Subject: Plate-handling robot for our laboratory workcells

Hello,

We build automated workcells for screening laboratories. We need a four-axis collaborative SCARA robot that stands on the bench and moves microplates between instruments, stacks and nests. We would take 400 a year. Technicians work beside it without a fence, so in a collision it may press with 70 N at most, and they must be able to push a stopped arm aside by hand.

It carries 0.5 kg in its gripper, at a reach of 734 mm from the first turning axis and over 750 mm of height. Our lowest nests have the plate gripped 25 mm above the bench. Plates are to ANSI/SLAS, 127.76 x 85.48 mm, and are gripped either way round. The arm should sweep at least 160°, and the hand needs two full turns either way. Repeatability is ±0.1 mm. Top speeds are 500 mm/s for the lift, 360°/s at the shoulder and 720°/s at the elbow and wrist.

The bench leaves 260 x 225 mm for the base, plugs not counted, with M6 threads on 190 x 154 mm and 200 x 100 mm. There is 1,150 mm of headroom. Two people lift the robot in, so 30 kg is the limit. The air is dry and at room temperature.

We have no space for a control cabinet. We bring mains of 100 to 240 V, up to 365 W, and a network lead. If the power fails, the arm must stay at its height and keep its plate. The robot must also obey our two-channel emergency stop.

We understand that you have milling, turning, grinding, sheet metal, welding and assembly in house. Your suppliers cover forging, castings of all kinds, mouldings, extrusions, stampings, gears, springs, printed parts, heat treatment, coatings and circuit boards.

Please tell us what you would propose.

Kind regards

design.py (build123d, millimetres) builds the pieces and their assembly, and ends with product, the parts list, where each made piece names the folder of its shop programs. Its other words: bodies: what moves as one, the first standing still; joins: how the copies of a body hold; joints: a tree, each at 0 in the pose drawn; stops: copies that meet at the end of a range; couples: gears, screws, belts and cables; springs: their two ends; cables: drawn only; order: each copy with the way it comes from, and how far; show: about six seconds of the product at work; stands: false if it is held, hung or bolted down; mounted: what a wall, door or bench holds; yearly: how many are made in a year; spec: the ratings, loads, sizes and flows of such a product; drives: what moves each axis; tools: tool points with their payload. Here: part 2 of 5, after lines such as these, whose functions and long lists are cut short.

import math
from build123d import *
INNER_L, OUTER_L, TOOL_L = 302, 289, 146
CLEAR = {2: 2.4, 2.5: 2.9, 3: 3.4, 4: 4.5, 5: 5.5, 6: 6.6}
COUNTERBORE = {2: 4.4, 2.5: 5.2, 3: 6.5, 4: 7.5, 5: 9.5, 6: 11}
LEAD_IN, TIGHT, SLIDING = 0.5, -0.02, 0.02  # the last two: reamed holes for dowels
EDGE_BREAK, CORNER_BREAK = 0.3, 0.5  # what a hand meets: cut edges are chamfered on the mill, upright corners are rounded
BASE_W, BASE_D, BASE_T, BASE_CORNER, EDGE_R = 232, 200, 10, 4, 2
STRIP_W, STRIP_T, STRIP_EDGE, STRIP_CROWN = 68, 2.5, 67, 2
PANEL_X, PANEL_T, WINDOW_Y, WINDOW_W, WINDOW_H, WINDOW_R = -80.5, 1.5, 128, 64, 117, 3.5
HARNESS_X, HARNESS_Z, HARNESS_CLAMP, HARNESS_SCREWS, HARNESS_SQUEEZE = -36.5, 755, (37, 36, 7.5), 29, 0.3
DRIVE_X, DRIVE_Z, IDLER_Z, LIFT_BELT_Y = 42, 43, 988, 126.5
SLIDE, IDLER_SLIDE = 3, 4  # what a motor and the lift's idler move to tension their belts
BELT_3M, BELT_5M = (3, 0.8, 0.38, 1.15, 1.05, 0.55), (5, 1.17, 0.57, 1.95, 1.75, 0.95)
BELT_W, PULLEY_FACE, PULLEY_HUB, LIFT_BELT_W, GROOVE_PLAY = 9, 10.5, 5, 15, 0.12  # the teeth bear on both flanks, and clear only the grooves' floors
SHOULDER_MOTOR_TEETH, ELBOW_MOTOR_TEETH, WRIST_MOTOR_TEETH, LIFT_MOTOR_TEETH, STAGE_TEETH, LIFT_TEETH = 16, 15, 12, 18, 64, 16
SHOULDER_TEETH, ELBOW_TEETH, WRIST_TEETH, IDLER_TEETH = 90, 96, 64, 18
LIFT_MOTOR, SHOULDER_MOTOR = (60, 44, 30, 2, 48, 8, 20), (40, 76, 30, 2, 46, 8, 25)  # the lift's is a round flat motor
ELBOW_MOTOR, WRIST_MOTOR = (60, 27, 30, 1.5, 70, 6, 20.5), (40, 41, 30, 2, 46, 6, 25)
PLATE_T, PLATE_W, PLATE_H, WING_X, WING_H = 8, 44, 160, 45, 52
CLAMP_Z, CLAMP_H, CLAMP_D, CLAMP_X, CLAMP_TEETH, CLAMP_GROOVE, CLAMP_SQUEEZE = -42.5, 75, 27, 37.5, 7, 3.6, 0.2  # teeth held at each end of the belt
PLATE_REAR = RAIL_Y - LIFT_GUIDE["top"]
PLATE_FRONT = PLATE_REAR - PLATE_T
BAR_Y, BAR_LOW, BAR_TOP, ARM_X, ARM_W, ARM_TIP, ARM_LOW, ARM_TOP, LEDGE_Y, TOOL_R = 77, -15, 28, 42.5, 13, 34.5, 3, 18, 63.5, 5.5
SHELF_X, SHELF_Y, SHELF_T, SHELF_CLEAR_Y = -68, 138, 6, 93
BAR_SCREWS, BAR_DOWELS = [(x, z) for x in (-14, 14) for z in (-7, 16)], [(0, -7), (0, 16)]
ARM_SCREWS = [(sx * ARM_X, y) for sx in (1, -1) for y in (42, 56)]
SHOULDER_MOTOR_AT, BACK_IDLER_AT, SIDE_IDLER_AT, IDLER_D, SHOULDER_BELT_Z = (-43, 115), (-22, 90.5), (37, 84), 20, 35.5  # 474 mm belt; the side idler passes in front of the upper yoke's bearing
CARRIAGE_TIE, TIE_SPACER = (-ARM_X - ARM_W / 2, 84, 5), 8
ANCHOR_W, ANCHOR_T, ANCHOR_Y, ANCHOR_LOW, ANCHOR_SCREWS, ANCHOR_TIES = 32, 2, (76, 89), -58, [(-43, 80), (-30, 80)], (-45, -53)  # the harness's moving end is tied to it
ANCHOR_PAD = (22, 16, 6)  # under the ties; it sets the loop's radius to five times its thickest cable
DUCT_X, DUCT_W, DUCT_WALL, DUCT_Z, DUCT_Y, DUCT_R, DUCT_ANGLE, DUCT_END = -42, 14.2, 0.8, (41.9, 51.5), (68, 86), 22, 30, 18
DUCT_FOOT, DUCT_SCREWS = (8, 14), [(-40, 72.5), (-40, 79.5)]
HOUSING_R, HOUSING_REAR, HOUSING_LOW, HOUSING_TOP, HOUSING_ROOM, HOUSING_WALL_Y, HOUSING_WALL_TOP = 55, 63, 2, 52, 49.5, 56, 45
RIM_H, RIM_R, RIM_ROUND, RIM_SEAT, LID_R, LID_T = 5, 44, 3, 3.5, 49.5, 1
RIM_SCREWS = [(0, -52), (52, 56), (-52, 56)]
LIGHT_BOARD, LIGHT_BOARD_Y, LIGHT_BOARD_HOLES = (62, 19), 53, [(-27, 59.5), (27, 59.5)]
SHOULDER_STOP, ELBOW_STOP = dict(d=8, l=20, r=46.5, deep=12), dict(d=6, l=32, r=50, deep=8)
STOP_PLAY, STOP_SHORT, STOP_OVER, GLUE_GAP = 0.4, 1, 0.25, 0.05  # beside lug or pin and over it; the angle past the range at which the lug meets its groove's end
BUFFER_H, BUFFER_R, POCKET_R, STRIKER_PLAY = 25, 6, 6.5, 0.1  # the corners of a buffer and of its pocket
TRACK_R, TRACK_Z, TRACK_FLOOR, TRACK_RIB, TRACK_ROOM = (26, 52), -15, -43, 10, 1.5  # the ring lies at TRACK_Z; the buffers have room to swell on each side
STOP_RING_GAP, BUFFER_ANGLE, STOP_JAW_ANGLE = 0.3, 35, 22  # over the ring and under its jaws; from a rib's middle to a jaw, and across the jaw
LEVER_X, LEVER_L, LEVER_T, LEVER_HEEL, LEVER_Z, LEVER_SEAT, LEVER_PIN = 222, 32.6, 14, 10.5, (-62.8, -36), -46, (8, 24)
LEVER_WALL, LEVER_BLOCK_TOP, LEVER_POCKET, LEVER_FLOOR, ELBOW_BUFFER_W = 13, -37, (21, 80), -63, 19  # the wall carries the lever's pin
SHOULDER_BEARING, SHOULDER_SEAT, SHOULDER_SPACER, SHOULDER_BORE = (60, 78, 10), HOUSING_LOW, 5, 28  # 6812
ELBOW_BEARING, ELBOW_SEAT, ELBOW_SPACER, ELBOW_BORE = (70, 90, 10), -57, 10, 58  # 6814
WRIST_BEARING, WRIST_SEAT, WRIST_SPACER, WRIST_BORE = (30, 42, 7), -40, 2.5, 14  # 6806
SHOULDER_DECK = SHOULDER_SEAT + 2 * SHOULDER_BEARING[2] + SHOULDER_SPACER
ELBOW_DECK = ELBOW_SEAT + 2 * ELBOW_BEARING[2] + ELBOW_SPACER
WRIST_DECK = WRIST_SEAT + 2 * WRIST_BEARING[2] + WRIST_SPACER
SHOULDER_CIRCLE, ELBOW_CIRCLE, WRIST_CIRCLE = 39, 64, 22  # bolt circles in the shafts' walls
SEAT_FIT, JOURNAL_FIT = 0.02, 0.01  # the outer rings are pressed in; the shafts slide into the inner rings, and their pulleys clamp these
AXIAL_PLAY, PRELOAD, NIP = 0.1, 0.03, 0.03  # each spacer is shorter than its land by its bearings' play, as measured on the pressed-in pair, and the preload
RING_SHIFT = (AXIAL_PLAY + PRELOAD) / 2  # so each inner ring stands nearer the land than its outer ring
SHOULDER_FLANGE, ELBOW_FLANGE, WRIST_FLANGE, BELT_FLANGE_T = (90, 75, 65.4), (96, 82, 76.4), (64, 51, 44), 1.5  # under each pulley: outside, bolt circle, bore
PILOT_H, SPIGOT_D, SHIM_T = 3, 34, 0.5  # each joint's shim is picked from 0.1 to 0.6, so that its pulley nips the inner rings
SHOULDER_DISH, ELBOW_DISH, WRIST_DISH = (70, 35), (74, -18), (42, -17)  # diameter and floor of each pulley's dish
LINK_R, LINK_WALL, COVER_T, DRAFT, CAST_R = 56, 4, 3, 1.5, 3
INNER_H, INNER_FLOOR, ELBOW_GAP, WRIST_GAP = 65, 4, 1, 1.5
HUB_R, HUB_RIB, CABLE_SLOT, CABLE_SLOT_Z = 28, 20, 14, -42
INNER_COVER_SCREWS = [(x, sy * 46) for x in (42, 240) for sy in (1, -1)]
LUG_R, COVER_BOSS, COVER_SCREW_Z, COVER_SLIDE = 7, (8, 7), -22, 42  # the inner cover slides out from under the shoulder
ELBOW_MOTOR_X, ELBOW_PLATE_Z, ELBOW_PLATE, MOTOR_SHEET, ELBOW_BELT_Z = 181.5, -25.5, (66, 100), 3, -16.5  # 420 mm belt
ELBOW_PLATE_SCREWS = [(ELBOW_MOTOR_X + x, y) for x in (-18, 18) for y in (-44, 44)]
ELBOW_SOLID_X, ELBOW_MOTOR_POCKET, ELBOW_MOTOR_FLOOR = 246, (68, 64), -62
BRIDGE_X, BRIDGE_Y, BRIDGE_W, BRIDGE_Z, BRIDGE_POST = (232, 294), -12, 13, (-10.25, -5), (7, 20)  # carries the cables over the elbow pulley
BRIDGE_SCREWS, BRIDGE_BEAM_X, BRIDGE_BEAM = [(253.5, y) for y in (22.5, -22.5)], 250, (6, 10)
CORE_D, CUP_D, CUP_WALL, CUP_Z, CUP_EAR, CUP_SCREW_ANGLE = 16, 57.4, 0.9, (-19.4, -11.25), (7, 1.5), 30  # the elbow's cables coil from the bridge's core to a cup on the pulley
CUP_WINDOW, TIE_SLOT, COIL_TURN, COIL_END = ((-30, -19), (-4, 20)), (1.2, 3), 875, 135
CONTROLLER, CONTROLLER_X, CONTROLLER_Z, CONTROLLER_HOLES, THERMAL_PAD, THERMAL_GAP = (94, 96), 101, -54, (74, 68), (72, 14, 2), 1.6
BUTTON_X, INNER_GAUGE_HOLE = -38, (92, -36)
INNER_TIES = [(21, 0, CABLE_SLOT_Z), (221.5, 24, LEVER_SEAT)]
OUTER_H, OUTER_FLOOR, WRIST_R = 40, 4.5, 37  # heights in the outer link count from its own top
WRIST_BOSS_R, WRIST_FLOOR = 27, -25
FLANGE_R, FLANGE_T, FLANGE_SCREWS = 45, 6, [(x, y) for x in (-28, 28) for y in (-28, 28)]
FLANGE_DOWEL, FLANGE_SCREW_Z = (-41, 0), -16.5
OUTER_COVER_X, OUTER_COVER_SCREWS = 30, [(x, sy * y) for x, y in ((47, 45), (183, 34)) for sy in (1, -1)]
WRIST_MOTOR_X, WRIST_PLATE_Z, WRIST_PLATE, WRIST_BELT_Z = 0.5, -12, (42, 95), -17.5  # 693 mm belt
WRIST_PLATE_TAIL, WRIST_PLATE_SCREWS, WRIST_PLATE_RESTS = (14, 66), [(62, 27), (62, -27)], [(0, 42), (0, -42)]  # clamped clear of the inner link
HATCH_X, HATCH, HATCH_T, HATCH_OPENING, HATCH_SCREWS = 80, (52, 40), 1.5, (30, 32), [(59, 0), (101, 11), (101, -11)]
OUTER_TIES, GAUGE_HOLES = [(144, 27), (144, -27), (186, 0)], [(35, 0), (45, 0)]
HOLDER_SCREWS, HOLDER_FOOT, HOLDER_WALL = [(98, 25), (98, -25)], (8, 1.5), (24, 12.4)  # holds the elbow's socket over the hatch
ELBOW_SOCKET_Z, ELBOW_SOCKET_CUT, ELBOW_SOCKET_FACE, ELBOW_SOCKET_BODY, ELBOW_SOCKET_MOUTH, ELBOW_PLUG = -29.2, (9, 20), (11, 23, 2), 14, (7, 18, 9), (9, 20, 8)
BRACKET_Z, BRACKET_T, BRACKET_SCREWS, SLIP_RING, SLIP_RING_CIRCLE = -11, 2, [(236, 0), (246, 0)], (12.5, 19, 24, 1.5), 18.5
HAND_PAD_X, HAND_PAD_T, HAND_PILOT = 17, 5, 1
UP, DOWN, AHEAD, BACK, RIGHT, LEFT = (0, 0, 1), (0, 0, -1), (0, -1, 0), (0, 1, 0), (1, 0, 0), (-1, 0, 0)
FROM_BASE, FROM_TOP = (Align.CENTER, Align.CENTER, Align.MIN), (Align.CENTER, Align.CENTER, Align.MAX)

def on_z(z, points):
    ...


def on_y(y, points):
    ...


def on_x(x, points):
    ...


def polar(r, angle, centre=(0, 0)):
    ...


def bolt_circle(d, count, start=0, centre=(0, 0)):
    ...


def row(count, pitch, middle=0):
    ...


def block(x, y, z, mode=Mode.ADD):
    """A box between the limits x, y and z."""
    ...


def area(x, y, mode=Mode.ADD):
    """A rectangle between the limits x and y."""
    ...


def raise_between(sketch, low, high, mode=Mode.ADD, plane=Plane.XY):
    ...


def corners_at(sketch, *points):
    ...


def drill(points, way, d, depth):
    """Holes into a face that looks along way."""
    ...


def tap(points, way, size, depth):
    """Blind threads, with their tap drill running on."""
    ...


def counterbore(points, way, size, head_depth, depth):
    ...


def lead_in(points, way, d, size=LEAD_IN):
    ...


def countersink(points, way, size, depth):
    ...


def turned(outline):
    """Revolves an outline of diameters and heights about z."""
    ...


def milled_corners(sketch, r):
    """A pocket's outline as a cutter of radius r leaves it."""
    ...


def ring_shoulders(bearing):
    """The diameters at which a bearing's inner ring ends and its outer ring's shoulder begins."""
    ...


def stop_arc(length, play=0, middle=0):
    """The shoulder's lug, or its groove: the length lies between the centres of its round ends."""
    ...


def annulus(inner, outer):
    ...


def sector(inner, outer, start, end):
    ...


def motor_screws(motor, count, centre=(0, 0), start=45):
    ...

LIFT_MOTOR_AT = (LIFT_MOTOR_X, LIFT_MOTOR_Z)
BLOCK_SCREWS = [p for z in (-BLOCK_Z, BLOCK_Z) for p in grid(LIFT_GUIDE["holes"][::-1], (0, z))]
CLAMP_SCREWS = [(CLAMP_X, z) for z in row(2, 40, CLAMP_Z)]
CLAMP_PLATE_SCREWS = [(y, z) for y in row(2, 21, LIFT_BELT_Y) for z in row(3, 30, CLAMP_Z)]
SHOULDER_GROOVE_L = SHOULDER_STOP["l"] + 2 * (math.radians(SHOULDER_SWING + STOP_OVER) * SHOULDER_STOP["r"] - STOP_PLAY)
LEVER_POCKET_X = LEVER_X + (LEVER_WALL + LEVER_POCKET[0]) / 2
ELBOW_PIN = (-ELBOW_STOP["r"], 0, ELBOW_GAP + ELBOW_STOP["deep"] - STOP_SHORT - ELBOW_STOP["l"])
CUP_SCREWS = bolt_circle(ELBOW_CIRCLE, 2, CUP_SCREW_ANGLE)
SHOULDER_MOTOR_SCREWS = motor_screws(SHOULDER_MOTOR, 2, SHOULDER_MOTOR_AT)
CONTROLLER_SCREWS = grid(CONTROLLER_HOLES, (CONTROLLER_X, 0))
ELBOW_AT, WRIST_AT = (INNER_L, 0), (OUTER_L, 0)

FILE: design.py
# ---------------------------------------------------------------- belts and pulleys


def pitch_r(teeth, form=BELT_3M):
    return teeth * form[0] / (2 * math.pi)


def belt_runs(wheels):
    """For wheels (x, y, pitch radius; negative on the belt's back) passed anticlockwise: the heading into each, its wrap, and the run after it."""
    headings, runs = [], []
    for (x0, y0, r0), (x1, y1, r1) in zip(wheels, wheels[1:] + wheels[:1]):
        apart = math.hypot(x1 - x0, y1 - y0)
        headings.append(math.atan2(y1 - y0, x1 - x0) - math.asin((r1 - r0) / apart))
        runs.append(math.sqrt(apart**2 - (r1 - r0) ** 2))
    wraps = [(math.copysign(1, r) * (headings[k] - headings[k - 1])) % math.tau for k, (_, _, r) in enumerate(wheels)]
    return list(zip(headings[-1:] + headings[:-1], wraps, runs))


def belt_length(wheels):
    return sum(abs(r) * wrap + run for (_, _, r), (_, wrap, run) in zip(wheels, belt_runs(wheels)))


def belt_point(wheels, s, out):
    """The point s along the pitch line from where it meets the first wheel, and so far outside it."""
    s %= belt_length(wheels)
    for (x, y, r), (heading, wrap, run) in zip(wheels, belt_runs(wheels)):
        bent = min(s, abs(r) * wrap)
        if s <= abs(r) * wrap + run + 1e-6:
            a = heading + bent / r
            return x + (r + out) * math.sin(a) + (s - bent) * math.cos(a), y - (r + out) * math.cos(a) + (s - bent) * math.sin(a)
        s -= abs(r) * wrap + run


def belt_teeth(wheels, form, turn):
    """Where the teeth lie along a belt whose first wheel has a groove at the angle turn."""
    count = round(belt_length(wheels) / form[0])
    first = wheels[0][2] * (math.radians(turn + 90) - belt_runs(wheels)[0][0]) % form[0]
    return [first + k * belt_length(wheels) / count for k in range(count)]


def meshed_angle(wheels, form, turn, k=-1):
    """The angle at which one of the other wheels stands to take the belt's teeth."""
    x, y, _ = wheels[k]
    a, b = min((belt_point(wheels, s, 0) for s in belt_teeth(wheels, form, turn)), key=lambda p: math.dist(p, (x, y)))
    return math.degrees(math.atan2(b - y, a - x))


def make_belt(wheels, form, width, turn):
    _, back, land, depth, root, tip = form
    tooth = ((-root, -land), (-tip, -land - depth), (tip, -land - depth), (root, -land))
    with BuildPart() as belt:
        with BuildSketch():
            with BuildLine():
                s = 0
                for (_, _, r), (_, wrap, run) in zip(wheels, belt_runs(wheels)):
                    arc = abs(r) * wrap
                    ThreePointArc(*[belt_point(wheels, s + part * arc, back) for part in (0, 0.5, 1)])
                    Line(belt_point(wheels, s + arc, back), belt_point(wheels, s + arc + run, back))
                    s += arc + run
            make_face()
            Polygon(*[belt_point(wheels, s + along, out) for s in belt_teeth(wheels, form, turn) for along, out in tooth], align=None, mode=Mode.SUBTRACT)
        extrude(amount=width / 2, both=True)
    return belt.part


def pulley_grooves(teeth, form=BELT_3M):
    """Round-tooth grooves with straight flanks, as the hob leaves them"""
    _, _, land, depth, root, tip = form
    rim, lean = pitch_r(teeth, form) - land, (root - tip) / depth
    floor, foot, mouth = rim - depth - GROOVE_PLAY, tip - lean * GROOVE_PLAY, root + lean * 0.5
    with BuildSketch() as grooves:
        with PolarLocations(0, teeth):
            Polygon((floor, -foot), (rim + 0.5, -mouth), (rim + 0.5, mouth), (floor, foot), align=None)
    return grooves.sketch


def rim_d(teeth, form=BELT_3M):
    return 2 * (pitch_r(teeth, form) - form[2])


def set_screw_z(face, flange):
    return -face / 2 - flange - PULLEY_HUB / 2


def make_stock_pulley(teeth, bore, hub, form=BELT_3M, face=PULLEY_FACE, flange=1, key=None):
    """A bought pulley: the belt's middle at z = 0, its hub below with a set screw along x."""
    low = -face / 2 - flange
    with BuildPart() as pulley:
        Cylinder(rim_d(teeth, form) / 2, face)
        raise_between(pulley_grooves(teeth, form), -face / 2, face / 2, Mode.SUBTRACT)
        if flange:
            with Locations((0, 0, low), (0, 0, face / 2)):
                Cylinder(rim_d(teeth, form) / 2 + form[0] * 0.6, flange, align=FROM_BASE)
        with Locations((0, 0, low)):
            Cylinder(hub / 2, PULLEY_HUB, align=FROM_TOP)
        Cylinder(bore / 2, 3 * face, mode=Mode.SUBTRACT)
        drill([(hub / 2, 0, set_screw_z(face, flange))], RIGHT, 3, hub / 2)
        if key:
            block((-bore / 2 - key[3], 0), row(2, key[0]), row(2, 3 * face), Mode.SUBTRACT)
    return pulley.part


def make_idler(d, teeth=0):
    """A bought idler with two flanges: the belt's middle at z = 0."""
    with BuildPart() as idler:
        Cylinder(d / 2, PULLEY_FACE)
        if teeth:
            raise_between(pulley_grooves(teeth), -PULLEY_FACE / 2, PULLEY_FACE / 2, Mode.SUBTRACT)
        with Locations(*[(0, 0, z) for z in row(2, PULLEY_FACE + 1)]):
            Cylinder(d / 2 + 1.5, 1)
        Cylinder(IDLER_AXLE / 2 + 0.03, 2 * PULLEY_FACE, mode=Mode.SUBTRACT)
    return idler.part


LIFT_WHEELS = [(DRIVE_X, z, pitch_r(LIFT_TEETH, BELT_5M)) for z in (DRIVE_Z, IDLER_Z)]
STAGE_WHEELS = [(DRIVE_X, DRIVE_Z, pitch_r(STAGE_TEETH)), (*LIFT_MOTOR_AT, pitch_r(LIFT_MOTOR_TEETH))]
ELBOW_WHEELS = [(*ELBOW_AT, pitch_r(ELBOW_TEETH)), (ELBOW_MOTOR_X, 0, pitch_r(ELBOW_MOTOR_TEETH))]
WRIST_WHEELS = [(*WRIST_AT, pitch_r(WRIST_TEETH)), (WRIST_MOTOR_X, 0, pitch_r(WRIST_MOTOR_TEETH))]
SHOULDER_WHEELS = [
    (0, 0, pitch_r(SHOULDER_TEETH)),
    (*SIDE_IDLER_AT, pitch_r(IDLER_TEETH)),
    (*BACK_IDLER_AT, -IDLER_D / 2 - BELT_3M[1]),
    (*SHOULDER_MOTOR_AT, pitch_r(SHOULDER_MOTOR_TEETH)),
]
IDLER_AXLE, IDLER_H = 8, 2 * (SHOULDER_BELT_Z - BAR_TOP)
CLAMPED_RUN = DRIVE_X - pitch_r(LIFT_TEETH, BELT_5M)
CLAMP_FACE, CLAMP_PLATE_X, CLAMP_PLATE_T = CLAMPED_RUN + BELT_5M[2], CLAMPED_RUN - BELT_5M[1] + CLAMP_SQUEEZE, 3


# ---------------------------------------------------------------- carriage


def make_carriage_plate():
    with BuildPart() as plate:
        with BuildSketch(Plane.XZ.offset(-PLATE_FRONT)) as outline:
            RectangleRounded(PLATE_W, PLATE_H, 3)
            area((0, WING_X), row(2, WING_H, CLAMP_Z))
            fillet(corners_at(outline, *[(x, z) for x in (PLATE_W / 2, WING_X) for z in row(2, WING_H, CLAMP_Z)]), TOOL_R)
        extrude(amount=-PLATE_T)
        counterbore(on_y(PLATE_FRONT, BLOCK_SCREWS), AHEAD, 5, 5.2, PLATE_T)
        drill(on_y(PLATE_FRONT, BAR_SCREWS), AHEAD, 5, PLATE_T)
        drill(on_y(PLATE_FRONT, BAR_DOWELS), AHEAD, 4 + TIGHT, PLATE_T)
        drill(on_y(PLATE_FRONT, CLAMP_SCREWS), AHEAD, CLEAR[4], PLATE_T)
    return plate.part


def make_belt_clamp():
    """The belt's ends meet in a channel that is shallower than its back, so that the plate squeezes them into the grooves."""
    with BuildPart() as clamp:
        block((CLAMP_PLATE_X, WING_X), (PLATE_REAR, PLATE_REAR + CLAMP_D), row(2, CLAMP_H, CLAMP_Z))
        block((CLAMP_PLATE_X, CLAMP_FACE), row(2, LIFT_BELT_W + 0.3, LIFT_BELT_Y), row(2, CLAMP_H, CLAMP_Z), Mode.SUBTRACT)
        with BuildSketch(mode=Mode.PRIVATE) as grooves:
            with Locations(*[(LIFT_BELT_Y, z) for z in row(2 * CLAMP_TEETH, BELT_5M[0], CLAMP_Z)]):
                SlotCenterToCenter(LIFT_BELT_W - 1, CLAMP_GROOVE)
        raise_between(grooves.sketch, CLAMP_PLATE_X, CLAMP_FACE + BELT_5M[3] + GROOVE_PLAY, Mode.SUBTRACT, Plane.YZ)
        drill(on_x(WING_X, CLAMP_PLATE_SCREWS), RIGHT, CLEAR[3], WING_X - CLAMP_PLATE_X)
        tap(on_y(PLATE_REAR, CLAMP_SCREWS), AHEAD, 4, 10)
    return clamp.part


def make_clamp_plate():
    with BuildPart() as plate:
        with BuildSketch():
            RectangleRounded(CLAMP_D, CLAMP_H, 2)
        extrude(amount=CLAMP_PLATE_T)
        drill(on_z(CLAMP_PLATE_T, [(y - LIFT_BELT_Y, z - CLAMP_Z) for y, z in CLAMP_PLATE_SCREWS]), UP, 3, CLAMP_PLATE_T)
    return plate.part


def arm_outline(play=0):
    with BuildSketch() as arms:
        with Locations((ARM_X, ARM_TIP - play), (-ARM_X, ARM_TIP - play)):
            RectangleRounded(ARM_W + 2 * play, 2 * (BAR_Y - ARM_TIP), ARM_W / 2 + play - 0.1, align=(Align.CENTER, Align.MIN))
        area((-HOUSING_R, HOUSING_R), (0, BAR_Y), Mode.INTERSECT)
    return arms.sketch

def make_carriage():
    inner, outer, side = ARM_X - ARM_W / 2, ARM_X + ARM_W / 2, -PLATE_W / 2 - 0.5
    with BuildPart() as carriage:
        with BuildSketch() as bar:
            area((-outer, outer), (LEDGE_Y, PLATE_FRONT))
            area((-inner, inner), (LEDGE_Y, BAR_Y), Mode.SUBTRACT)  # the front strip passes here
            for sx in (1, -1):  # for the shoulder motor, and to pass the idler's yoke
                area((sx * outer, -sx * side), (SHELF_CLEAR_Y, PLATE_FRONT), Mode.SUBTRACT)
            fillet(corners_at(bar, (inner, BAR_Y), (-inner, BAR_Y), (side, SHELF_CLEAR_Y), (-side, SHELF_CLEAR_Y)), TOOL_R)
        raise_between(bar.sketch, BAR_LOW, BAR_TOP)
        raise_between(arm_outline(), ARM_LOW, ARM_TOP)
        with BuildSketch() as shelf:
            area((SHELF_X, side), (SHELF_CLEAR_Y, SHELF_Y))
            area((-outer, 0), (LEDGE_Y, PLATE_FRONT))
            area((-inner, 0), (0, BAR_Y), Mode.SUBTRACT)
            fillet(corners_at(shelf, (SHELF_X, SHELF_CLEAR_Y), (SHELF_X, SHELF_Y), (-outer, SHELF_CLEAR_Y)), TOOL_R)
            with Locations(SHOULDER_MOTOR_AT):
                SlotCenterToCenter(SLIDE, SHOULDER_MOTOR[2] + 0.4, rotation=90, mode=Mode.SUBTRACT)
            with Locations(*SHOULDER_MOTOR_SCREWS):
                SlotCenterToCenter(SLIDE, CLEAR[4], rotation=90, mode=Mode.SUBTRACT)
        raise_between(shelf.sketch, BAR_TOP - SHELF_T, BAR_TOP)
        drill(on_z(ARM_TOP, ARM_SCREWS), UP, 5, ARM_TOP - ARM_LOW)
        tap(on_z(BAR_TOP, [BACK_IDLER_AT, SIDE_IDLER_AT]), UP, 5, 12)
        tap(on_z(BAR_TOP, DUCT_SCREWS), UP, 3, 6.5)
        tap(on_z(BAR_LOW, ANCHOR_SCREWS), DOWN, 3, 7.5)
        tap([CARRIAGE_TIE], LEFT, 3, 7.5)
        counterbore(on_y(BAR_Y, BAR_SCREWS), AHEAD, 5, 5.5, PLATE_FRONT - BAR_Y)
        drill(on_y(PLATE_FRONT, BAR_DOWELS), BACK, 4 + SLIDING, 5)
    return carriage.part


ANCHOR_BEND = ANCHOR_Y[1] - ANCHOR_T, BAR_LOW - 2 * ANCHOR_T


def anchor_foot(rear):
    with BuildSketch() as foot:
        area(row(2, ANCHOR_W, HARNESS_X), (ANCHOR_Y[0], rear))
        fillet(foot.vertices().group_by(Axis.Y)[0], 2)
        with Locations(*ANCHOR_SCREWS):
            Circle(CLEAR[3] / 2, mode=Mode.SUBTRACT)
    return foot.sketch


def anchor_leg():
    """With slots for two cable ties: x, z."""
    with BuildSketch() as leg:
        area(row(2, ANCHOR_W, HARNESS_X), (ANCHOR_LOW, ANCHOR_BEND[1]))
        fillet(leg.vertices().group_by(Axis.Y)[0], 2)
        with Locations(*[(x, z) for x in row(2, ANCHOR_PAD[0] + 2.5, HARNESS_X) for z in ANCHOR_TIES]):
            SlotOverall(5, 2.5, rotation=90, mode=Mode.SUBTRACT)
    return leg.sketch


def make_harness_anchor():
    """Holds the harness's moving leg in line with its fixed one."""
    y, z = ANCHOR_BEND
    with BuildPart() as anchor:
        raise_between(anchor_foot(y), BAR_LOW - ANCHOR_T, BAR_LOW)
        with BuildSketch(mode=Mode.PRIVATE) as bend:
            with Locations(ANCHOR_BEND):
                Circle(2 * ANCHOR_T)
                Circle(ANCHOR_T, mode=Mode.SUBTRACT)
            area((y, y + 2 * ANCHOR_T), (z, BAR_LOW), Mode.INTERSECT)
        raise_between(bend.sketch, *row(2, ANCHOR_W, HARNESS_X), plane=Plane.YZ)
        raise_between(anchor_leg(), -ANCHOR_Y[1] - ANCHOR_T, -ANCHOR_Y[1], plane=Plane.XZ)
    return anchor.part


def make_anchor_pad():
    with BuildPart() as pad:
        Box(*ANCHOR_PAD, align=FROM_BASE)
    return pad.part


DUCT_CORNER = DUCT_X, -DUCT_X * math.tan(math.radians(DUCT_ANGLE))


def duct_plan(width):
    with BuildSketch() as plan:
        with BuildLine():
            FilletPolyline((DUCT_X, DUCT_Y[1]), DUCT_CORNER, polar(DUCT_END, 180 - DUCT_ANGLE), radius=DUCT_R)
        trace(line_width=width)
    return plan.sketch


def make_cable_duct():
    """Leads the cables through the left slot, clear of strip and column, and over belt and pulley to the shoulder's axis."""
    low, top = DUCT_Z
    x, y = DUCT_SCREWS[0][0], (DUCT_SCREWS[0][1] + DUCT_SCREWS[1][1]) / 2
    with BuildPart() as duct:
        raise_between(duct_plan(DUCT_W), low, top)
        raise_between(duct_plan(DUCT_W - 2 * DUCT_WALL), low + DUCT_WALL, top, Mode.SUBTRACT)
        block((DUCT_X - DUCT_W, DUCT_X), DUCT_Y, (low + DUCT_WALL, top), Mode.SUBTRACT)
        block(row(2, DUCT_FOOT[0], x), row(2, DUCT_FOOT[1], y), (BAR_TOP, low))
        countersink(on_z(low + DUCT_WALL, DUCT_SCREWS), UP, 3, top - BAR_TOP)
    return duct.part


# ---------------------------------------------------------------- shoulder


def d_outline(r, rear):
    with BuildSketch() as outline:
        Circle(r)
        area((-r, r), (0, rear))
    return outline.sketch


def shoulder_room():
    """Takes the pulley, and opens to each slot for the belt and the harness."""
    with BuildSketch() as room:
        add(d_outline(HOUSING_ROOM, HOUSING_WALL_Y))
        for side in (1, -1):
            area((side * STRIP_W / 2, side * HOUSING_ROOM), (0, HOUSING_REAR))
    return room.sketch


def make_shoulder_housing():
    with BuildPart() as housing:
        raise_between(d_outline(HOUSING_R, HOUSING_REAR), HOUSING_LOW, HOUSING_TOP)
        fillet(housing.edges().filter_by(Axis.Z).group_by(Axis.Y)[-1], CORNER_BREAK)
        raise_between(shoulder_room(), SHOULDER_DECK, HOUSING_TOP, Mode.SUBTRACT)
        block((-HOUSING_ROOM, HOUSING_ROOM), (0, HOUSING_REAR), (HOUSING_WALL_TOP, HOUSING_TOP), Mode.SUBTRACT)
        raise_between(arm_outline(0.2), HOUSING_LOW, ARM_TOP, Mode.SUBTRACT)
        raise_between(stop_arc(SHOULDER_GROOVE_L, STOP_PLAY), HOUSING_LOW, HOUSING_LOW + SHOULDER_STOP["deep"], Mode.SUBTRACT)
        bearing_seats((0, 0), SHOULDER_BEARING, SHOULDER_SEAT, SHOULDER_SPACER, HOUSING_LOW, SHOULDER_DECK)
        drill(on_z(SHOULDER_DECK, ARM_SCREWS), UP, CLEAR[5], SHOULDER_DECK - ARM_TOP)
        tap(on_z(HOUSING_TOP, RIM_SCREWS), UP, 2.5, 6)
        tap(on_z(HOUSING_WALL_TOP, LIGHT_BOARD_HOLES), UP, 2.5, 6)
    return housing.part


def make_light_rim():
    with BuildPart() as rim:
        raise_between(d_outline(HOUSING_R, HOUSING_REAR), 0, RIM_H)
        fillet([e for e in rim.edges().group_by(Axis.Z)[-1] if e.center().Y < HOUSING_REAR - 1], RIM_ROUND)
        raise_between(milled_corners(d_outline(RIM_R, HOUSING_WALL_Y + 2), 4), 0, RIM_H, Mode.SUBTRACT)
        drill(on_z(RIM_H, RIM_SCREWS), UP, CLEAR[2.5], RIM_H)
        drill(on_z(RIM_H, RIM_SCREWS), UP, COUNTERBORE[2.5], RIM_H - RIM_SEAT)
    return rim.part


def make_shoulder_cap():
    with BuildPart() as cap:
        with BuildSketch():
            add(d_outline(LID_R, HOUSING_REAR))
            with Locations(*RIM_SCREWS):
                Circle(3.2, mode=Mode.SUBTRACT)
        extrude(amount=LID_T)
    return cap.part


# ---------------------------------------------------------------- the three turning joints


def bearing_seats(at, bearing, seat, land, low, high):
    """A seat from each of the faces low and high, and between them a land on which both outer rings stop."""
    d, first = bearing[1] - SEAT_FIT, seat + bearing[2]
    drill([(*at, high)], UP, ring_shoulders(bearing)[1], high - low)
    drill([(*at, high)], UP, d, high - first - land)
    drill([(*at, low)], DOWN, d, first - low)
    lead_in([(*at, high)], UP, d)
    lead_in([(*at, low)], DOWN, d)


def spacer_outline(bearing, land):
    """Between the inner rings, which are drawn toward each other until the pair has no play and is preloaded."""
    outside, inside, height = ring_shoulders(bearing)[0], bearing[0] + 0.1, round(land - 2 * RING_SHIFT, 2)
    return [(inside, 0), (outside - 0.5, 0), (outside, 0.25), (outside, height - 0.25), (outside - 0.5, height), (inside, height)]


def bearing_spacer(bearing, land):
    with BuildPart() as spacer:
        turned(spacer_outline(bearing, land))
    return spacer.part


def flange_screws(sizes):
    return bolt_circle(sizes[1], 4, 45)


def belt_flange(sizes):
    """Keeps the belt from running down off its pulley."""
    with BuildPart() as flange:
        with BuildSketch():
            Circle(sizes[0] / 2)
            Circle(sizes[2] / 2, mode=Mode.SUBTRACT)
        extrude(amount=BELT_FLANGE_T)
        countersink(on_z(0, flange_screws(sizes)), DOWN, 2, BELT_FLANGE_T)
    return flange.part


def make_shoulder_spacer():
    return bearing_spacer(SHOULDER_BEARING, SHOULDER_SPACER)


def make_elbow_spacer():
    return bearing_spacer(ELBOW_BEARING, ELBOW_SPACER)


def make_wrist_spacer():
    return bearing_spacer(WRIST_BEARING, WRIST_SPACER)


def make_shoulder_flange():
    return belt_flange(SHOULDER_FLANGE)


def make_elbow_flange():
    return belt_flange(ELBOW_FLANGE)


def make_wrist_flange():
    return belt_flange(WRIST_FLANGE)


def make_shoulder_stop_ring():
    """Greased on the link's hub, and kept there by the shaft's flange. Either way, two opposite jaws press on their buffers."""
    inner, outer, top = TRACK_R[0] + STRIKER_PLAY, TRACK_R[1] - TRACK_ROOM, HOUSING_LOW + SHOULDER_STOP["deep"] - STOP_SHORT
    middle = 90 - BUFFER_ANGLE - STOP_JAW_ANGLE / 2
    with BuildPart() as ring:
        raise_between(annulus(inner, outer), TRACK_Z, -STOP_RING_GAP)
        for angle in (middle, -middle, 180 + middle, 180 - middle):
            raise_between(sector(inner, outer, *row(2, STOP_JAW_ANGLE, angle)), TRACK_FLOOR + STOP_RING_GAP, TRACK_Z)
        raise_between(stop_arc(SHOULDER_STOP["l"], middle=90), -STOP_RING_GAP, top)
        chamfer(ring.edges().group_by(Axis.Z)[0] + ring.edges().group_by(Axis.Z)[-1], LEAD_IN)
    return ring.part


def make_shoulder_buffer():
    """Urethane, 60 Shore D: the link has only four degrees to stop in. Its back lies on a rib; turned over, it fits the rib's other side."""
    back = TRACK_RIB / 2 + GLUE_GAP
    with BuildPart() as buffer:
        with BuildSketch() as plan:
            add(Pos(*polar(STRIKER_PLAY, 180 - BUFFER_ANGLE)) * sector(TRACK_R[0] + TRACK_ROOM, TRACK_R[1] - TRACK_ROOM, 90 - BUFFER_ANGLE, 90))
            area((-LINK_R, back), (0, LINK_R), Mode.SUBTRACT)
            fillet(plan.vertices().group_by(Axis.X)[0], BUFFER_R)
        extrude(amount=BUFFER_H)
    return buffer.part


def make_elbow_stop_lever():
    """Its eye is greased on its pin, and lies on the wall; the foot of its tip stands in the groove of the elbow's stop pin."""
    low, top = LEVER_Z
    with BuildPart() as lever:
        with BuildSketch(Plane.XY.offset(low)):
            Circle(LEVER_T / 2)
            area((0, LEVER_L), row(2, LEVER_T))
            Circle(LEVER_L, mode=Mode.INTERSECT)
        extrude(amount=top - low)
        block((-LEVER_T, LEVER_HEEL), row(2, LEVER_T), (low, LEVER_SEAT), Mode.SUBTRACT)
        drill([(0, 0, top)], UP, LEVER_PIN[0] + STRIKER_PLAY, top - LEVER_SEAT)
    return lever.part


def make_elbow_buffer():
    """Urethane, 95 Shore A. Its back lies in the pocket's end, and it swells upward."""
    with BuildPart() as buffer:
        with BuildSketch() as plan:
            area(row(2, ELBOW_BUFFER_W), (LEVER_T / 2 + STRIKER_PLAY, LEVER_POCKET[1] / 2 - GLUE_GAP))
            fillet(plan.vertices().group_by(Axis.Y)[-1], BUFFER_R)
        extrude(amount=BUFFER_H)
    return buffer.part


SHAFT_ABOVE = PILOT_H - SHIM_T - NIP


def shaft_outline(bearing, seat, deck, bore, foot):
    """A hollow shaft from its foot up: shoulder, journal (g5), and a pilot for the pulley."""
    d, top, low = bearing[0] - JOURNAL_FIT, deck + SHAFT_ABOVE, foot[0][1]
    return [(bore + 2, low), *foot, (ring_shoulders(bearing)[0], seat + RING_SHIFT), (d, seat + RING_SHIFT), (d, top - LEAD_IN), (d - 2 * LEAD_IN, top), (bore + 1, top), (bore, top - 0.5), (bore, low + 1)]


def pulley_outline(teeth, bearing, deck, bore, belt_z, dish):
    """Its hub clamps both inner rings and their spacer against the shaft's shoulder."""
    d, hub, rim = bearing[0], ring_shoulders(bearing)[0], rim_d(teeth)
    low, top = belt_z - PULLEY_FACE / 2, belt_z + PULLEY_FACE / 2
    return [(d + 0.6, deck - RING_SHIFT), (hub, deck - RING_SHIFT), (hub, low), (rim, low), (rim, top), (dish[0], top), (dish[0], dish[1]), (bore + 1, dish[1]), (bore, dish[1] - 0.5), (bore, deck + PILOT_H), (d, deck + PILOT_H), (d, deck - RING_SHIFT + 0.3)]


ELBOW_DROP, WRIST_DROP = INNER_H + ELBOW_GAP, OUTER_H + WRIST_GAP
SHOULDER_SHAFT = shaft_outline(SHOULDER_BEARING, SHOULDER_SEAT, SHOULDER_DECK, SHOULDER_BORE, [(SPIGOT_D - 1, 0.3 - PILOT_H), (SPIGOT_D - 0.03, 0.8 - PILOT_H), (SPIGOT_D - 0.03, 0), (ring_shoulders(SHOULDER_BEARING)[0], 0)])
ELBOW_HUB = shaft_outline(ELBOW_BEARING, ELBOW_SEAT, ELBOW_DECK, ELBOW_BORE, [(2 * FLANGE_R - 1, -ELBOW_DROP - FLANGE_T), (2 * FLANGE_R - 0.05, 0.5 - ELBOW_DROP - FLANGE_T), (2 * FLANGE_R - 0.05, -ELBOW_DROP), (ring_shoulders(ELBOW_BEARING)[0], -ELBOW_DROP)])
WRIST_SHAFT = shaft_outline(WRIST_BEARING, WRIST_SEAT, WRIST_DECK, WRIST_BORE, [(ring_shoulders(WRIST_BEARING)[0] - 0.6, -WRIST_DROP - HAND_PILOT), (ring_shoulders(WRIST_BEARING)[0], 0.3 - WRIST_DROP - HAND_PILOT)])
SHOULDER_PULLEY = pulley_outline(SHOULDER_TEETH, SHOULDER_BEARING, SHOULDER_DECK, SHOULDER_BORE, SHOULDER_BELT_Z, SHOULDER_DISH)
ELBOW_PULLEY = pulley_outline(ELBOW_TEETH, ELBOW_BEARING, ELBOW_DECK, ELBOW_BORE, ELBOW_BELT_Z, ELBOW_DISH)
WRIST_PULLEY = pulley_outline(WRIST_TEETH, WRIST_BEARING, WRIST_DECK, WRIST_BORE, WRIST_BELT_Z, WRIST_DISH)
SHOULDER_BOLTS, SHOULDER_PULLEY_SCREWS, SHOULDER_DOWEL = bolt_circle(SHOULDER_CIRCLE, 4, 45), bolt_circle(SHOULDER_CIRCLE, 4), (0, -SHOULDER_CIRCLE / 2)
ELBOW_PULLEY_SCREWS = bolt_circle(ELBOW_CIRCLE, 6)
WRIST_BOLTS, WRIST_PULLEY_SCREWS, WRIST_DOWEL = bolt_circle(WRIST_CIRCLE, 4, 45), bolt_circle(WRIST_CIRCLE, 4), (0, -WRIST_CIRCLE / 2)
SHOULDER_BOLT_Z = 22


def make_shoulder_shaft():
    top = SHOULDER_DECK + SHAFT_ABOVE
    with BuildPart() as shaft:
        turned(SHOULDER_SHAFT)
        counterbore(on_z(top, SHOULDER_BOLTS), UP, 4, top - SHOULDER_BOLT_Z, top)
        tap(on_z(top, SHOULDER_PULLEY_SCREWS), UP, 4, 8)
        drill([(*SHOULDER_DOWEL, 0)], DOWN, 3 + SLIDING, 6)
    return shaft.part


def make_elbow_hub():
    with BuildPart() as hub:
        turned(ELBOW_HUB)
        drill(on_z(-ELBOW_DROP, FLANGE_SCREWS), UP, 4, FLANGE_T)
        drill([(*FLANGE_DOWEL, -ELBOW_DROP)], UP, 3 + SLIDING, FLANGE_T)
        tap(on_z(ELBOW_DECK + SHAFT_ABOVE, ELBOW_PULLEY_SCREWS), UP, 3, 8)
    return hub.part


def make_wrist_shaft():
    low = -WRIST_DROP - HAND_PILOT
    with BuildPart() as shaft:
        turned(WRIST_SHAFT)
        tap(on_z(low, WRIST_BOLTS), DOWN, 3, 7)
        tap(on_z(WRIST_DECK + SHAFT_ABOVE, WRIST_PULLEY_SCREWS), UP, 3, 7)
        drill([(*WRIST_DOWEL, low)], DOWN, 2 + SLIDING, 5)
    return shaft.part


def preload_shim(bearing, bore, screws, size):
    with BuildPart() as shim:
        with BuildSketch():
            Circle(bearing[0] / 2 - 0.2)
            Circle(bore / 2 + 0.1, mode=Mode.SUBTRACT)
            with Locations(*screws):
                Circle(CLEAR[size] / 2, mode=Mode.SUBTRACT)
        extrude(amount=SHIM_T)
    return shim.part


def make_shoulder_shim():
    return preload_shim(SHOULDER_BEARING, SHOULDER_BORE, SHOULDER_PULLEY_SCREWS, 4)


def make_elbow_shim():
    return preload_shim(ELBOW_BEARING, ELBOW_BORE, ELBOW_PULLEY_SCREWS, 3)


def make_wrist_shim():
    return preload_shim(WRIST_BEARING, WRIST_BORE, WRIST_PULLEY_SCREWS, 3)


def joint_pulley(outline, teeth, belt_z, screws, size, floor, flange, tapped=()):
    with BuildPart() as pulley:
        turned(outline)
        raise_between(pulley_grooves(teeth), belt_z - PULLEY_FACE / 2, belt_z + PULLEY_FACE / 2, Mode.SUBTRACT)
        drill(on_z(floor, screws), UP, CLEAR[size], 6)
        if tapped:
            drill(on_z(floor, tapped), UP, size, 6)
        tap(on_z(belt_z - PULLEY_FACE / 2, flange_screws(flange)), DOWN, 2, 5.5)
    return pulley.part


def make_shoulder_pulley():
    return joint_pulley(SHOULDER_PULLEY, SHOULDER_TEETH, SHOULDER_BELT_Z, SHOULDER_PULLEY_SCREWS, 4, SHOULDER_DISH[1], SHOULDER_FLANGE)


def make_elbow_pulley():
    return joint_pulley(ELBOW_PULLEY, ELBOW_TEETH, ELBOW_BELT_Z, ELBOW_PULLEY_SCREWS, 3, ELBOW_DISH[1], ELBOW_FLANGE, CUP_SCREWS)


def make_wrist_pulley():
    return joint_pulley(WRIST_PULLEY, WRIST_TEETH, WRIST_BELT_Z, WRIST_PULLEY_SCREWS, 3, WRIST_DISH[1], WRIST_FLANGE)


# ---------------------------------------------------------------- links


def link_outline(length, r0, r1):
    """Two circles and their tangents."""
    lean = 90 - math.degrees(math.asin((r0 - r1) / length))
    a, b = polar(r0, lean), polar(r1, lean, (length, 0))
    with BuildSketch() as outline:
        with BuildLine():
            ThreePointArc(a, (-r0, 0), (a[0], -a[1]))
            Line((a[0], -a[1]), (b[0], -b[1]))
            ThreePointArc((b[0], -b[1]), (length + r1, 0), b)
            Line(b, a)
        make_face()
    return outline.sketch


def lugs(points, r):
    """Cast lugs that reach in from the nearer side wall."""
    for x, y in points:
        with Locations((x, y + math.copysign(LINK_R / 2, y))):
            SlotCenterToCenter(LINK_R, 2 * r, rotation=90, mode=Mode.SUBTRACT)


def cast_room(sketch, floor, above=0):
    """The hollows of a casting, drafted from the rim down to the floor."""
    with BuildPart() as room:
        for face in sketch.faces():
            extrude(face, amount=-floor, dir=DOWN, taper=DRAFT)
        fillet(room.edges().group_by(Axis.Z)[0], CAST_R)
        if above:
            extrude(sketch, amount=above, dir=UP)
    return room.part


def inner_hollow(end):
    """The inner link's hollows at its rim, as far as x = end"""
    with BuildSketch() as hollow:
        add(link_outline(INNER_L, LINK_R - LINK_WALL, LINK_R - LINK_WALL))
        Circle(HUB_R, mode=Mode.SUBTRACT)
        Rectangle(HUB_RIB, 2 * LINK_R, mode=Mode.SUBTRACT)
        lugs(INNER_COVER_SCREWS, LUG_R)
        lugs(ELBOW_PLATE_SCREWS, LUG_R - 2)
        area((end, 2 * INNER_L), (-LINK_R, LINK_R), Mode.SUBTRACT)
        offset(amount=-2 * CAST_R)
        offset(amount=2 * CAST_R)
    return hollow.sketch


def inner_rooms(above=0):
    """The floor steps up behind the elbow's motor, to a block for the stop lever"""
    return [cast_room(inner_hollow(end), floor, above) for end, floor in ((LEVER_X - LEVER_WALL / 2, INNER_FLOOR - INNER_H), (ELBOW_SOLID_X, LEVER_BLOCK_TOP))]


def inner_pads(stock=0):
    """Bosses on the floor under the controller and its thermal pad"""
    floor = INNER_FLOOR - INNER_H
    with BuildPart() as pads:
        block(row(2, CONTROLLER[0], CONTROLLER_X), row(2, CONTROLLER[1] + 4), (floor - 1, floor))
        with BuildSketch(Plane.XY.offset(floor - 1)):
            with Locations(*CONTROLLER_SCREWS):
                Circle(5)
        extrude(amount=CONTROLLER_Z - floor + 1 + stock, taper=2 * DRAFT)
        with BuildSketch(Plane.XY.offset(floor - 1)):
            with Locations((CONTROLLER_X, 0)):
                RectangleRounded(THERMAL_PAD[0] + 2, THERMAL_PAD[1] + 2, CAST_R)
        extrude(amount=CONTROLLER_Z - THERMAL_GAP - floor + 1 + stock, taper=2 * DRAFT)
        fillet([edge for foot in pads.faces().filter_by(Plane.XY).sort_by(Axis.Z)[1].inner_wires() for edge in foot.edges()], 2)
    return pads.part


def elbow_recess():
    """Milled down to the top of the elbow bearings, with sides that follow the belt's runs"""
    with BuildSketch() as recess:
        add(Pos(ELBOW_MOTOR_X, 0) * link_outline(INNER_L - ELBOW_MOTOR_X, pitch_r(ELBOW_MOTOR_TEETH) + 6, LINK_R - LINK_WALL))
        area((0, ELBOW_SOLID_X - 14), (-LINK_R, LINK_R), Mode.SUBTRACT)
    return milled_corners(recess.sketch, 8.5)


def elbow_motor_pocket():
    """The floor is milled here, so that the encoder clears it by 1.5 on every casting"""
    with BuildSketch() as pocket:
        with Locations((ELBOW_MOTOR_X, 0)):
            RectangleRounded(*ELBOW_MOTOR_POCKET, 8.5)
    return pocket.sketch


def stop_track():
    """Milled round the hub, on each side of its ribs, for the stop ring's jaws and the buffers"""
    with BuildSketch() as track:
        add(annulus(*TRACK_R))
        Rectangle(TRACK_RIB, 2 * LINK_R, mode=Mode.SUBTRACT)
        fillet([v for v in track.vertices() if abs(v.Y) > 1], POCKET_R)
    return track.sketch


def lever_pocket():
    """For the elbow's buffers, and for the sweep of the lever's tip"""
    with BuildSketch() as pocket:
        with Locations((LEVER_X, 0)):
            Circle(LEVER_L + STOP_PLAY)
        area((0, LEVER_POCKET_X), row(2, 2 * LINK_R), Mode.SUBTRACT)
        with Locations((LEVER_POCKET_X, 0)):
            RectangleRounded(*LEVER_POCKET, POCKET_R)
    return pocket.sketch


def lever_seat():
    """The top of the wall between the motor and the lever's pocket"""
    with BuildSketch() as seat:
        with Locations((LEVER_X, 0)):
            RectangleRounded(2 * (LEVER_WALL + POCKET_R), LEVER_POCKET[1], POCKET_R)
    return seat.sketch


def elbow_plate_recess():
    with BuildSketch() as recess:
        with Locations((ELBOW_MOTOR_X, 0)):
            RectangleRounded(ELBOW_PLATE[0] + 2 * SLIDE, ELBOW_PLATE[1] + 2, 8.5)
    return recess.sketch


def inner_cover_seat():
    """The rim is lower under the cover, which begins at the shoulder axis."""
    with BuildSketch() as seat:
        area((0, INNER_L + 2 * LINK_R), (-2 * LINK_R, 2 * LINK_R))
        Circle(LINK_R - LINK_WALL)
        Circle(HUB_R, mode=Mode.SUBTRACT)
    return seat.sketch


def inner_cover_ways():
    """The cover's bosses slide along these"""
    with BuildSketch() as ways:
        with Locations(*[(x + COVER_SLIDE / 2, y) for x, y in INNER_COVER_SCREWS]):
            SlotCenterToCenter(COVER_SLIDE, COVER_BOSS[0] + 0.5)
    return ways.sketch


def cover_screw_holes(points, height):
    counterbore(on_z(-height, points), DOWN, 3, height + COVER_SCREW_Z, height - COVER_T)

def make_inner_link():
    groove = row(2, ELBOW_STOP["d"] + 2 * STOP_PLAY, ELBOW_STOP["r"])
    with BuildPart() as link:
        raise_between(link_outline(INNER_L, LINK_R, LINK_R), -INNER_H, 0)
        fillet(link.edges().group_by(Axis.Z)[0], EDGE_R)
        fillet(link.edges().group_by(Axis.Z)[-1], EDGE_R)
        for room in inner_rooms():
            add(room, mode=Mode.SUBTRACT)
        add(inner_pads())
        raise_between(inner_cover_seat(), -COVER_T, 0, Mode.SUBTRACT)
        raise_between(elbow_recess(), ELBOW_DECK, 0, Mode.SUBTRACT)
        raise_between(elbow_plate_recess(), ELBOW_PLATE_Z, 0, Mode.SUBTRACT)
        raise_between(elbow_motor_pocket(), ELBOW_MOTOR_FLOOR, 0, Mode.SUBTRACT)
        raise_between(lever_seat(), LEVER_SEAT, 0, Mode.SUBTRACT)
        raise_between(lever_pocket(), LEVER_FLOOR, 0, Mode.SUBTRACT)
        drill([(LEVER_X, 0, LEVER_SEAT)], UP, LEVER_PIN[0] + TIGHT, LEVER_SEAT - LEVER_Z[1] + LEVER_PIN[1])
        raise_between(annulus(*TRACK_R), TRACK_Z, 0, Mode.SUBTRACT)
        raise_between(stop_track(), TRACK_FLOOR, TRACK_Z, Mode.SUBTRACT)
        drill([(0, 0, 0)], UP, SHOULDER_BORE, -CABLE_SLOT_Z)
        drill([(0, 0, 0)], UP, SPIGOT_D, PILOT_H)
        lead_in([(0, 0, 0)], UP, SPIGOT_D)
        block((-HUB_R - 4, HUB_R + 4), (-CABLE_SLOT / 2, CABLE_SLOT / 2), (CABLE_SLOT_Z, 0), Mode.SUBTRACT)
        tap(on_z(0, SHOULDER_BOLTS), UP, 4, 10)
        drill([(*SHOULDER_DOWEL, 0)], UP, 3 + TIGHT, 5)
        bearing_seats(ELBOW_AT, ELBOW_BEARING, ELBOW_SEAT, ELBOW_SPACER, -INNER_H, ELBOW_DECK)
        tap(on_z(ELBOW_DECK, BRIDGE_SCREWS), UP, 3, 6.5)
        raise_between(Pos(*ELBOW_AT) * annulus(*groove), -INNER_H, ELBOW_STOP["deep"] - INNER_H, Mode.SUBTRACT)
        tap(on_z(ELBOW_PLATE_Z, ELBOW_PLATE_SCREWS), UP, 3, 6.5)
        tap(on_z(CONTROLLER_Z, CONTROLLER_SCREWS), UP, 3, 5.5)
        raise_between(inner_cover_ways(), -COVER_T - COVER_BOSS[1], 0, Mode.SUBTRACT)
        cover_screw_holes(INNER_COVER_SCREWS, INNER_H)
        tap(INNER_TIES, UP, 3, 5.5)
        drill([(BUTTON_X, 0, -INNER_H)], DOWN, 7.2, INNER_FLOOR)
        drill([(*INNER_GAUGE_HOLE, -INNER_H)], DOWN, CLEAR[3], INNER_FLOOR)
    return link.part


def make_cable_bridge():
    """Its posts stand between the elbow belt's runs, and a finger between them keeps the stop lever down; its core hangs on the elbow's axis, and the cables are tied round it."""
    (low, top), (d, high), (wide, deep), x = BRIDGE_Z, BRIDGE_POST, BRIDGE_BEAM, BRIDGE_BEAM_X
    core_low = CUP_Z[0] + CUP_WALL + 0.4
    with BuildPart() as bridge:
        block(BRIDGE_X, row(2, BRIDGE_W, BRIDGE_Y), BRIDGE_Z)
        block((x, INNER_L), (BRIDGE_Y + BRIDGE_W / 2, BRIDGE_Y + BRIDGE_W / 2 + 3), (low, ELBOW_DECK + high))
        block(row(2, wide, x), [y for _, y in BRIDGE_SCREWS], (low - deep, low))
        block(row(2, wide, x), row(2, wide), (LEVER_Z[1] + STOP_PLAY, low))
        with Locations(*on_z(ELBOW_DECK, BRIDGE_SCREWS)):
            Cylinder(d / 2, high, align=FROM_BASE)
        with Locations((*ELBOW_AT, core_low)):
            Cylinder(CORE_D / 2, top - core_low, align=FROM_BASE)
        drill([(*ELBOW_AT, top)], UP, CORE_D - 4, top - core_low)
        block(row(2, CORE_D, INNER_L), row(2, TIE_SLOT[1], 0), (core_low, core_low + TIE_SLOT[0]), Mode.SUBTRACT)
        block(BRIDGE_X, row(2, BRIDGE_W - 2 * DUCT_WALL, BRIDGE_Y), (low + DUCT_WALL, top), Mode.SUBTRACT)
        drill(on_z(ELBOW_DECK + high, BRIDGE_SCREWS), UP, CLEAR[3], high)
    return bridge.part


def make_cable_cup():
    """Turns with the elbow pulley. The coil opens and closes on its floor, is tied to its wall, and goes down through its window."""
    (low, top), (wide, thick) = CUP_Z, CUP_EAR
    with BuildPart() as cup:
        with Locations((0, 0, low)):
            Cylinder(CUP_D / 2, top - low, align=FROM_BASE)
        with BuildSketch(Plane.XY.offset(ELBOW_DISH[1])):
            SlotCenterToCenter(ELBOW_CIRCLE, wide, rotation=CUP_SCREW_ANGLE)
        extrude(amount=thick)
        drill([(0, 0, top)], UP, CUP_D - 2 * CUP_WALL, top - low - CUP_WALL)
        with BuildSketch(Plane.XY.offset(low)):
            Circle(CUP_D / 2 - CUP_WALL)
            area(*CUP_WINDOW, Mode.INTERSECT)
            with Locations(Location(polar(CUP_D / 2 - 3.5, COIL_END - 10), COIL_END - 10)):
                Rectangle(*TIE_SLOT)
        extrude(amount=CUP_WALL, mode=Mode.SUBTRACT)
        drill(on_z(ELBOW_DISH[1] + thick, CUP_SCREWS), UP, CLEAR[3], thick)
    return cup.part


def link_cover(outline, opening, screws):
    """A moulded plate with a rounded edge, and bosses for threaded inserts below."""
    with BuildPart() as cover:
        extrude(Plane.XY.offset(-COVER_T) * outline, amount=COVER_T, dir=UP)
        fillet(cover.edges().group_by(Axis.Z)[-1], EDGE_R)
        raise_between(opening, -COVER_T, 0, Mode.SUBTRACT)
        with Locations(*on_z(-COVER_T, screws)):
            Cone(COVER_BOSS[0] / 2 - 0.2, COVER_BOSS[0] / 2, COVER_BOSS[1], align=FROM_TOP)
        drill(on_z(-COVER_T - COVER_BOSS[1], screws), DOWN, 4, COVER_BOSS[1])
    return cover.part


def make_inner_cover():
    with BuildSketch() as opening:
        area((-2 * LINK_R, 0.3), (-2 * LINK_R, 2 * LINK_R))
        Circle(LINK_R - LINK_WALL)
    return link_cover(link_outline(INNER_L, LINK_R, LINK_R), opening.sketch, INNER_COVER_SCREWS)


def motor_plate(size, motor, count, screws, centre, tail=None):
    with BuildPart() as plate:
        with BuildSketch():
            RectangleRounded(*size, 9)
            if tail:
                area((0, screws[0][0] - centre), row(2, motor[0]))
                with Locations((screws[0][0] - centre, 0)):
                    RectangleRounded(*tail, 5)
            Circle(motor[2] / 2 + 0.2, mode=Mode.SUBTRACT)
            with Locations(*motor_screws(motor, count)):
                Circle(CLEAR[4] / 2, mode=Mode.SUBTRACT)
            with Locations(*[(x - centre, y) for x, y in screws]):
                SlotCenterToCenter(SLIDE, CLEAR[3], mode=Mode.SUBTRACT)
        extrude(amount=MOTOR_SHEET)
    return plate.part


def make_elbow_motor_plate():
    return motor_plate(ELBOW_PLATE, ELBOW_MOTOR, 4, ELBOW_PLATE_SCREWS, ELBOW_MOTOR_X)


def make_wrist_motor_plate():
    return motor_plate(WRIST_PLATE, WRIST_MOTOR, 2, WRIST_PLATE_SCREWS, WRIST_MOTOR_X, WRIST_PLATE_TAIL)


def outer_hollow():
    """The outer link's hollow at its rim"""
    with BuildSketch() as hollow:
        add(link_outline(OUTER_L, LINK_R - LINK_WALL, WRIST_R - LINK_WALL))
        lugs(OUTER_COVER_SCREWS, LUG_R)
        lugs(FLANGE_SCREWS + WRIST_PLATE_SCREWS + WRIST_PLATE_RESTS, LUG_R - 1.5)
        with Locations((FLANGE_DOWEL[0] - LUG_R, 0)):
            SlotCenterToCenter(2 * LUG_R, 2 * ELBOW_STOP["d"], mode=Mode.SUBTRACT)
        with Locations(WRIST_AT):
            SlotCenterToCenter(2 * (OUTER_L - BRACKET_SCREWS[0][0]), 10, mode=Mode.SUBTRACT)
        area((OUTER_L - WRIST_BOSS_R, 2 * OUTER_L), (-LINK_R, LINK_R), Mode.SUBTRACT)
        offset(amount=-1.5 * CAST_R)
        offset(amount=1.5 * CAST_R)
    return hollow.sketch


def wrist_recess():
    """Milled down to below the wrist pulley's flange"""
    with BuildSketch() as recess:
        add(Pos(OUTER_L - 30, 0) * link_outline(30, WRIST_R - LINK_WALL + 2, WRIST_R - LINK_WALL))
        area((0, BRACKET_SCREWS[1][0] + 6), (-LINK_R, LINK_R), Mode.SUBTRACT)
    return milled_corners(recess.sketch, 6.5)


def wrist_plate_recess():
    with BuildSketch() as recess:
        RectangleRounded(WRIST_PLATE[0] + SLIDE + 1, WRIST_PLATE[1] + 1, 8.5)
        with Locations((WRIST_PLATE_SCREWS[0][0], 0)):
            RectangleRounded(WRIST_PLATE_TAIL[0] + SLIDE + 2, WRIST_PLATE_TAIL[1] + 3, 6.5)
    return recess.sketch


def hatch_outline(play=0):
    with BuildSketch() as outline:
        with Locations((HATCH_X, 0)):
            RectangleRounded(HATCH[0] + 2 * play, HATCH[1] + 2 * play, 6 + play)
    return outline.sketch


def hatch_opening():
    with BuildSketch() as opening:
        with Locations((HATCH_X, 0)):
            RectangleRounded(*HATCH_OPENING, 5.5)
    return opening.sketch


def make_outer_link():
    with BuildPart() as link:
        raise_between(link_outline(OUTER_L, LINK_R, WRIST_R), -OUTER_H, 0)
        fillet(link.edges().group_by(Axis.Z)[0], EDGE_R)
        fillet(link.edges().group_by(Axis.Z)[-1], EDGE_R)
        add(cast_room(outer_hollow(), OUTER_FLOOR - OUTER_H), mode=Mode.SUBTRACT)
        block((OUTER_COVER_X, 2 * OUTER_L), row(2, 3 * LINK_R), (-COVER_T, 0), Mode.SUBTRACT)
        drill([(0, 0, 0)], UP, 2 * FLANGE_R, FLANGE_T)
        raise_between(wrist_plate_recess(), WRIST_PLATE_Z, 0, Mode.SUBTRACT)
        raise_between(wrist_recess(), WRIST_FLOOR, 0, Mode.SUBTRACT)
        block((BRACKET_SCREWS[0][0] - 8, OUTER_L), (-8, 8), (BRACKET_Z, 0), Mode.SUBTRACT)
        counterbore(on_z(-OUTER_H, FLANGE_SCREWS), DOWN, 4, OUTER_H + FLANGE_SCREW_Z, OUTER_H)
        drill([(*FLANGE_DOWEL, -FLANGE_T)], UP, 3 + TIGHT, 5)
        drill(on_z(0, [ELBOW_PIN[:2]]), UP, ELBOW_STOP["d"] + TIGHT, -ELBOW_PIN[2])
        tap(on_z(WRIST_PLATE_Z, WRIST_PLATE_SCREWS), UP, 3, 6.5)
        tap(on_z(BRACKET_Z, BRACKET_SCREWS), UP, 3, 7)
        bearing_seats(WRIST_AT, WRIST_BEARING, WRIST_SEAT, WRIST_SPACER, -OUTER_H, WRIST_FLOOR)
        drill(on_z(-COVER_T, OUTER_COVER_SCREWS), UP, COVER_BOSS[0] + 0.5, COVER_BOSS[1])
        cover_screw_holes(OUTER_COVER_SCREWS, OUTER_H)
        raise_between(hatch_outline(0.3), -OUTER_H, HATCH_T - OUTER_H, Mode.SUBTRACT)
        raise_between(hatch_opening(), -OUTER_H, OUTER_FLOOR - OUTER_H, Mode.SUBTRACT)
        drill(on_z(-OUTER_H, HATCH_SCREWS), DOWN, 2, OUTER_FLOOR)
        drill(on_z(-OUTER_H, OUTER_TIES + HOLDER_SCREWS), DOWN, 3, OUTER_FLOOR)
        drill(on_z(-OUTER_H, GAUGE_HOLES), DOWN, CLEAR[3], OUTER_FLOOR)
    return link.part


def make_outer_cover():
    """It ends clear of the inner link, and lifts off when the arm is straight."""
    with BuildSketch() as opening:
        area((-2 * LINK_R, OUTER_COVER_X + 0.3), row(2, 3 * LINK_R))
        Circle(LINK_R + 0.5)
    return link_cover(link_outline(OUTER_L, LINK_R, WRIST_R), opening.sketch, OUTER_COVER_SCREWS)


def make_belt_hatch():
    with BuildPart() as hatch:
        raise_between(hatch_outline(), 0, HATCH_T)
        countersink(on_z(0, HATCH_SCREWS), DOWN, 2, HATCH_T)
    return hatch.part


HOLDER_FACE = HOLDER_SCREWS[0][0] - HOLDER_FOOT[0] / 2


def make_socket_holder():
    """Stands under the wrist belt, so that two fingers mate the elbow's plug through the hatch."""
    (wide, thick), floor = HOLDER_FOOT, OUTER_FLOOR - OUTER_H
    with BuildPart() as holder:
        with BuildSketch(Plane.XY.offset(floor)):
            with Locations((HOLDER_SCREWS[0][0], 0)):
                SlotCenterToCenter(2 * HOLDER_SCREWS[0][1], wide, rotation=90)
        extrude(amount=thick)
        with BuildSketch(Plane.YZ.offset(HOLDER_FACE)):
            area(row(2, HOLDER_WALL[0]), (floor, floor + HOLDER_WALL[1]))
            with Locations((0, ELBOW_SOCKET_Z)):
                RectangleRounded(*ELBOW_SOCKET_CUT[::-1], 1, mode=Mode.SUBTRACT)
        extrude(amount=PANEL_T)
        for y in row(2, HOLDER_WALL[0] - DUCT_WALL):
            block((HOLDER_FACE, HOLDER_FACE + wide), row(2, DUCT_WALL, y), (floor, ELBOW_SOCKET_Z))
        drill(on_z(floor + thick, HOLDER_SCREWS), UP, CLEAR[3], thick)
    return holder.part
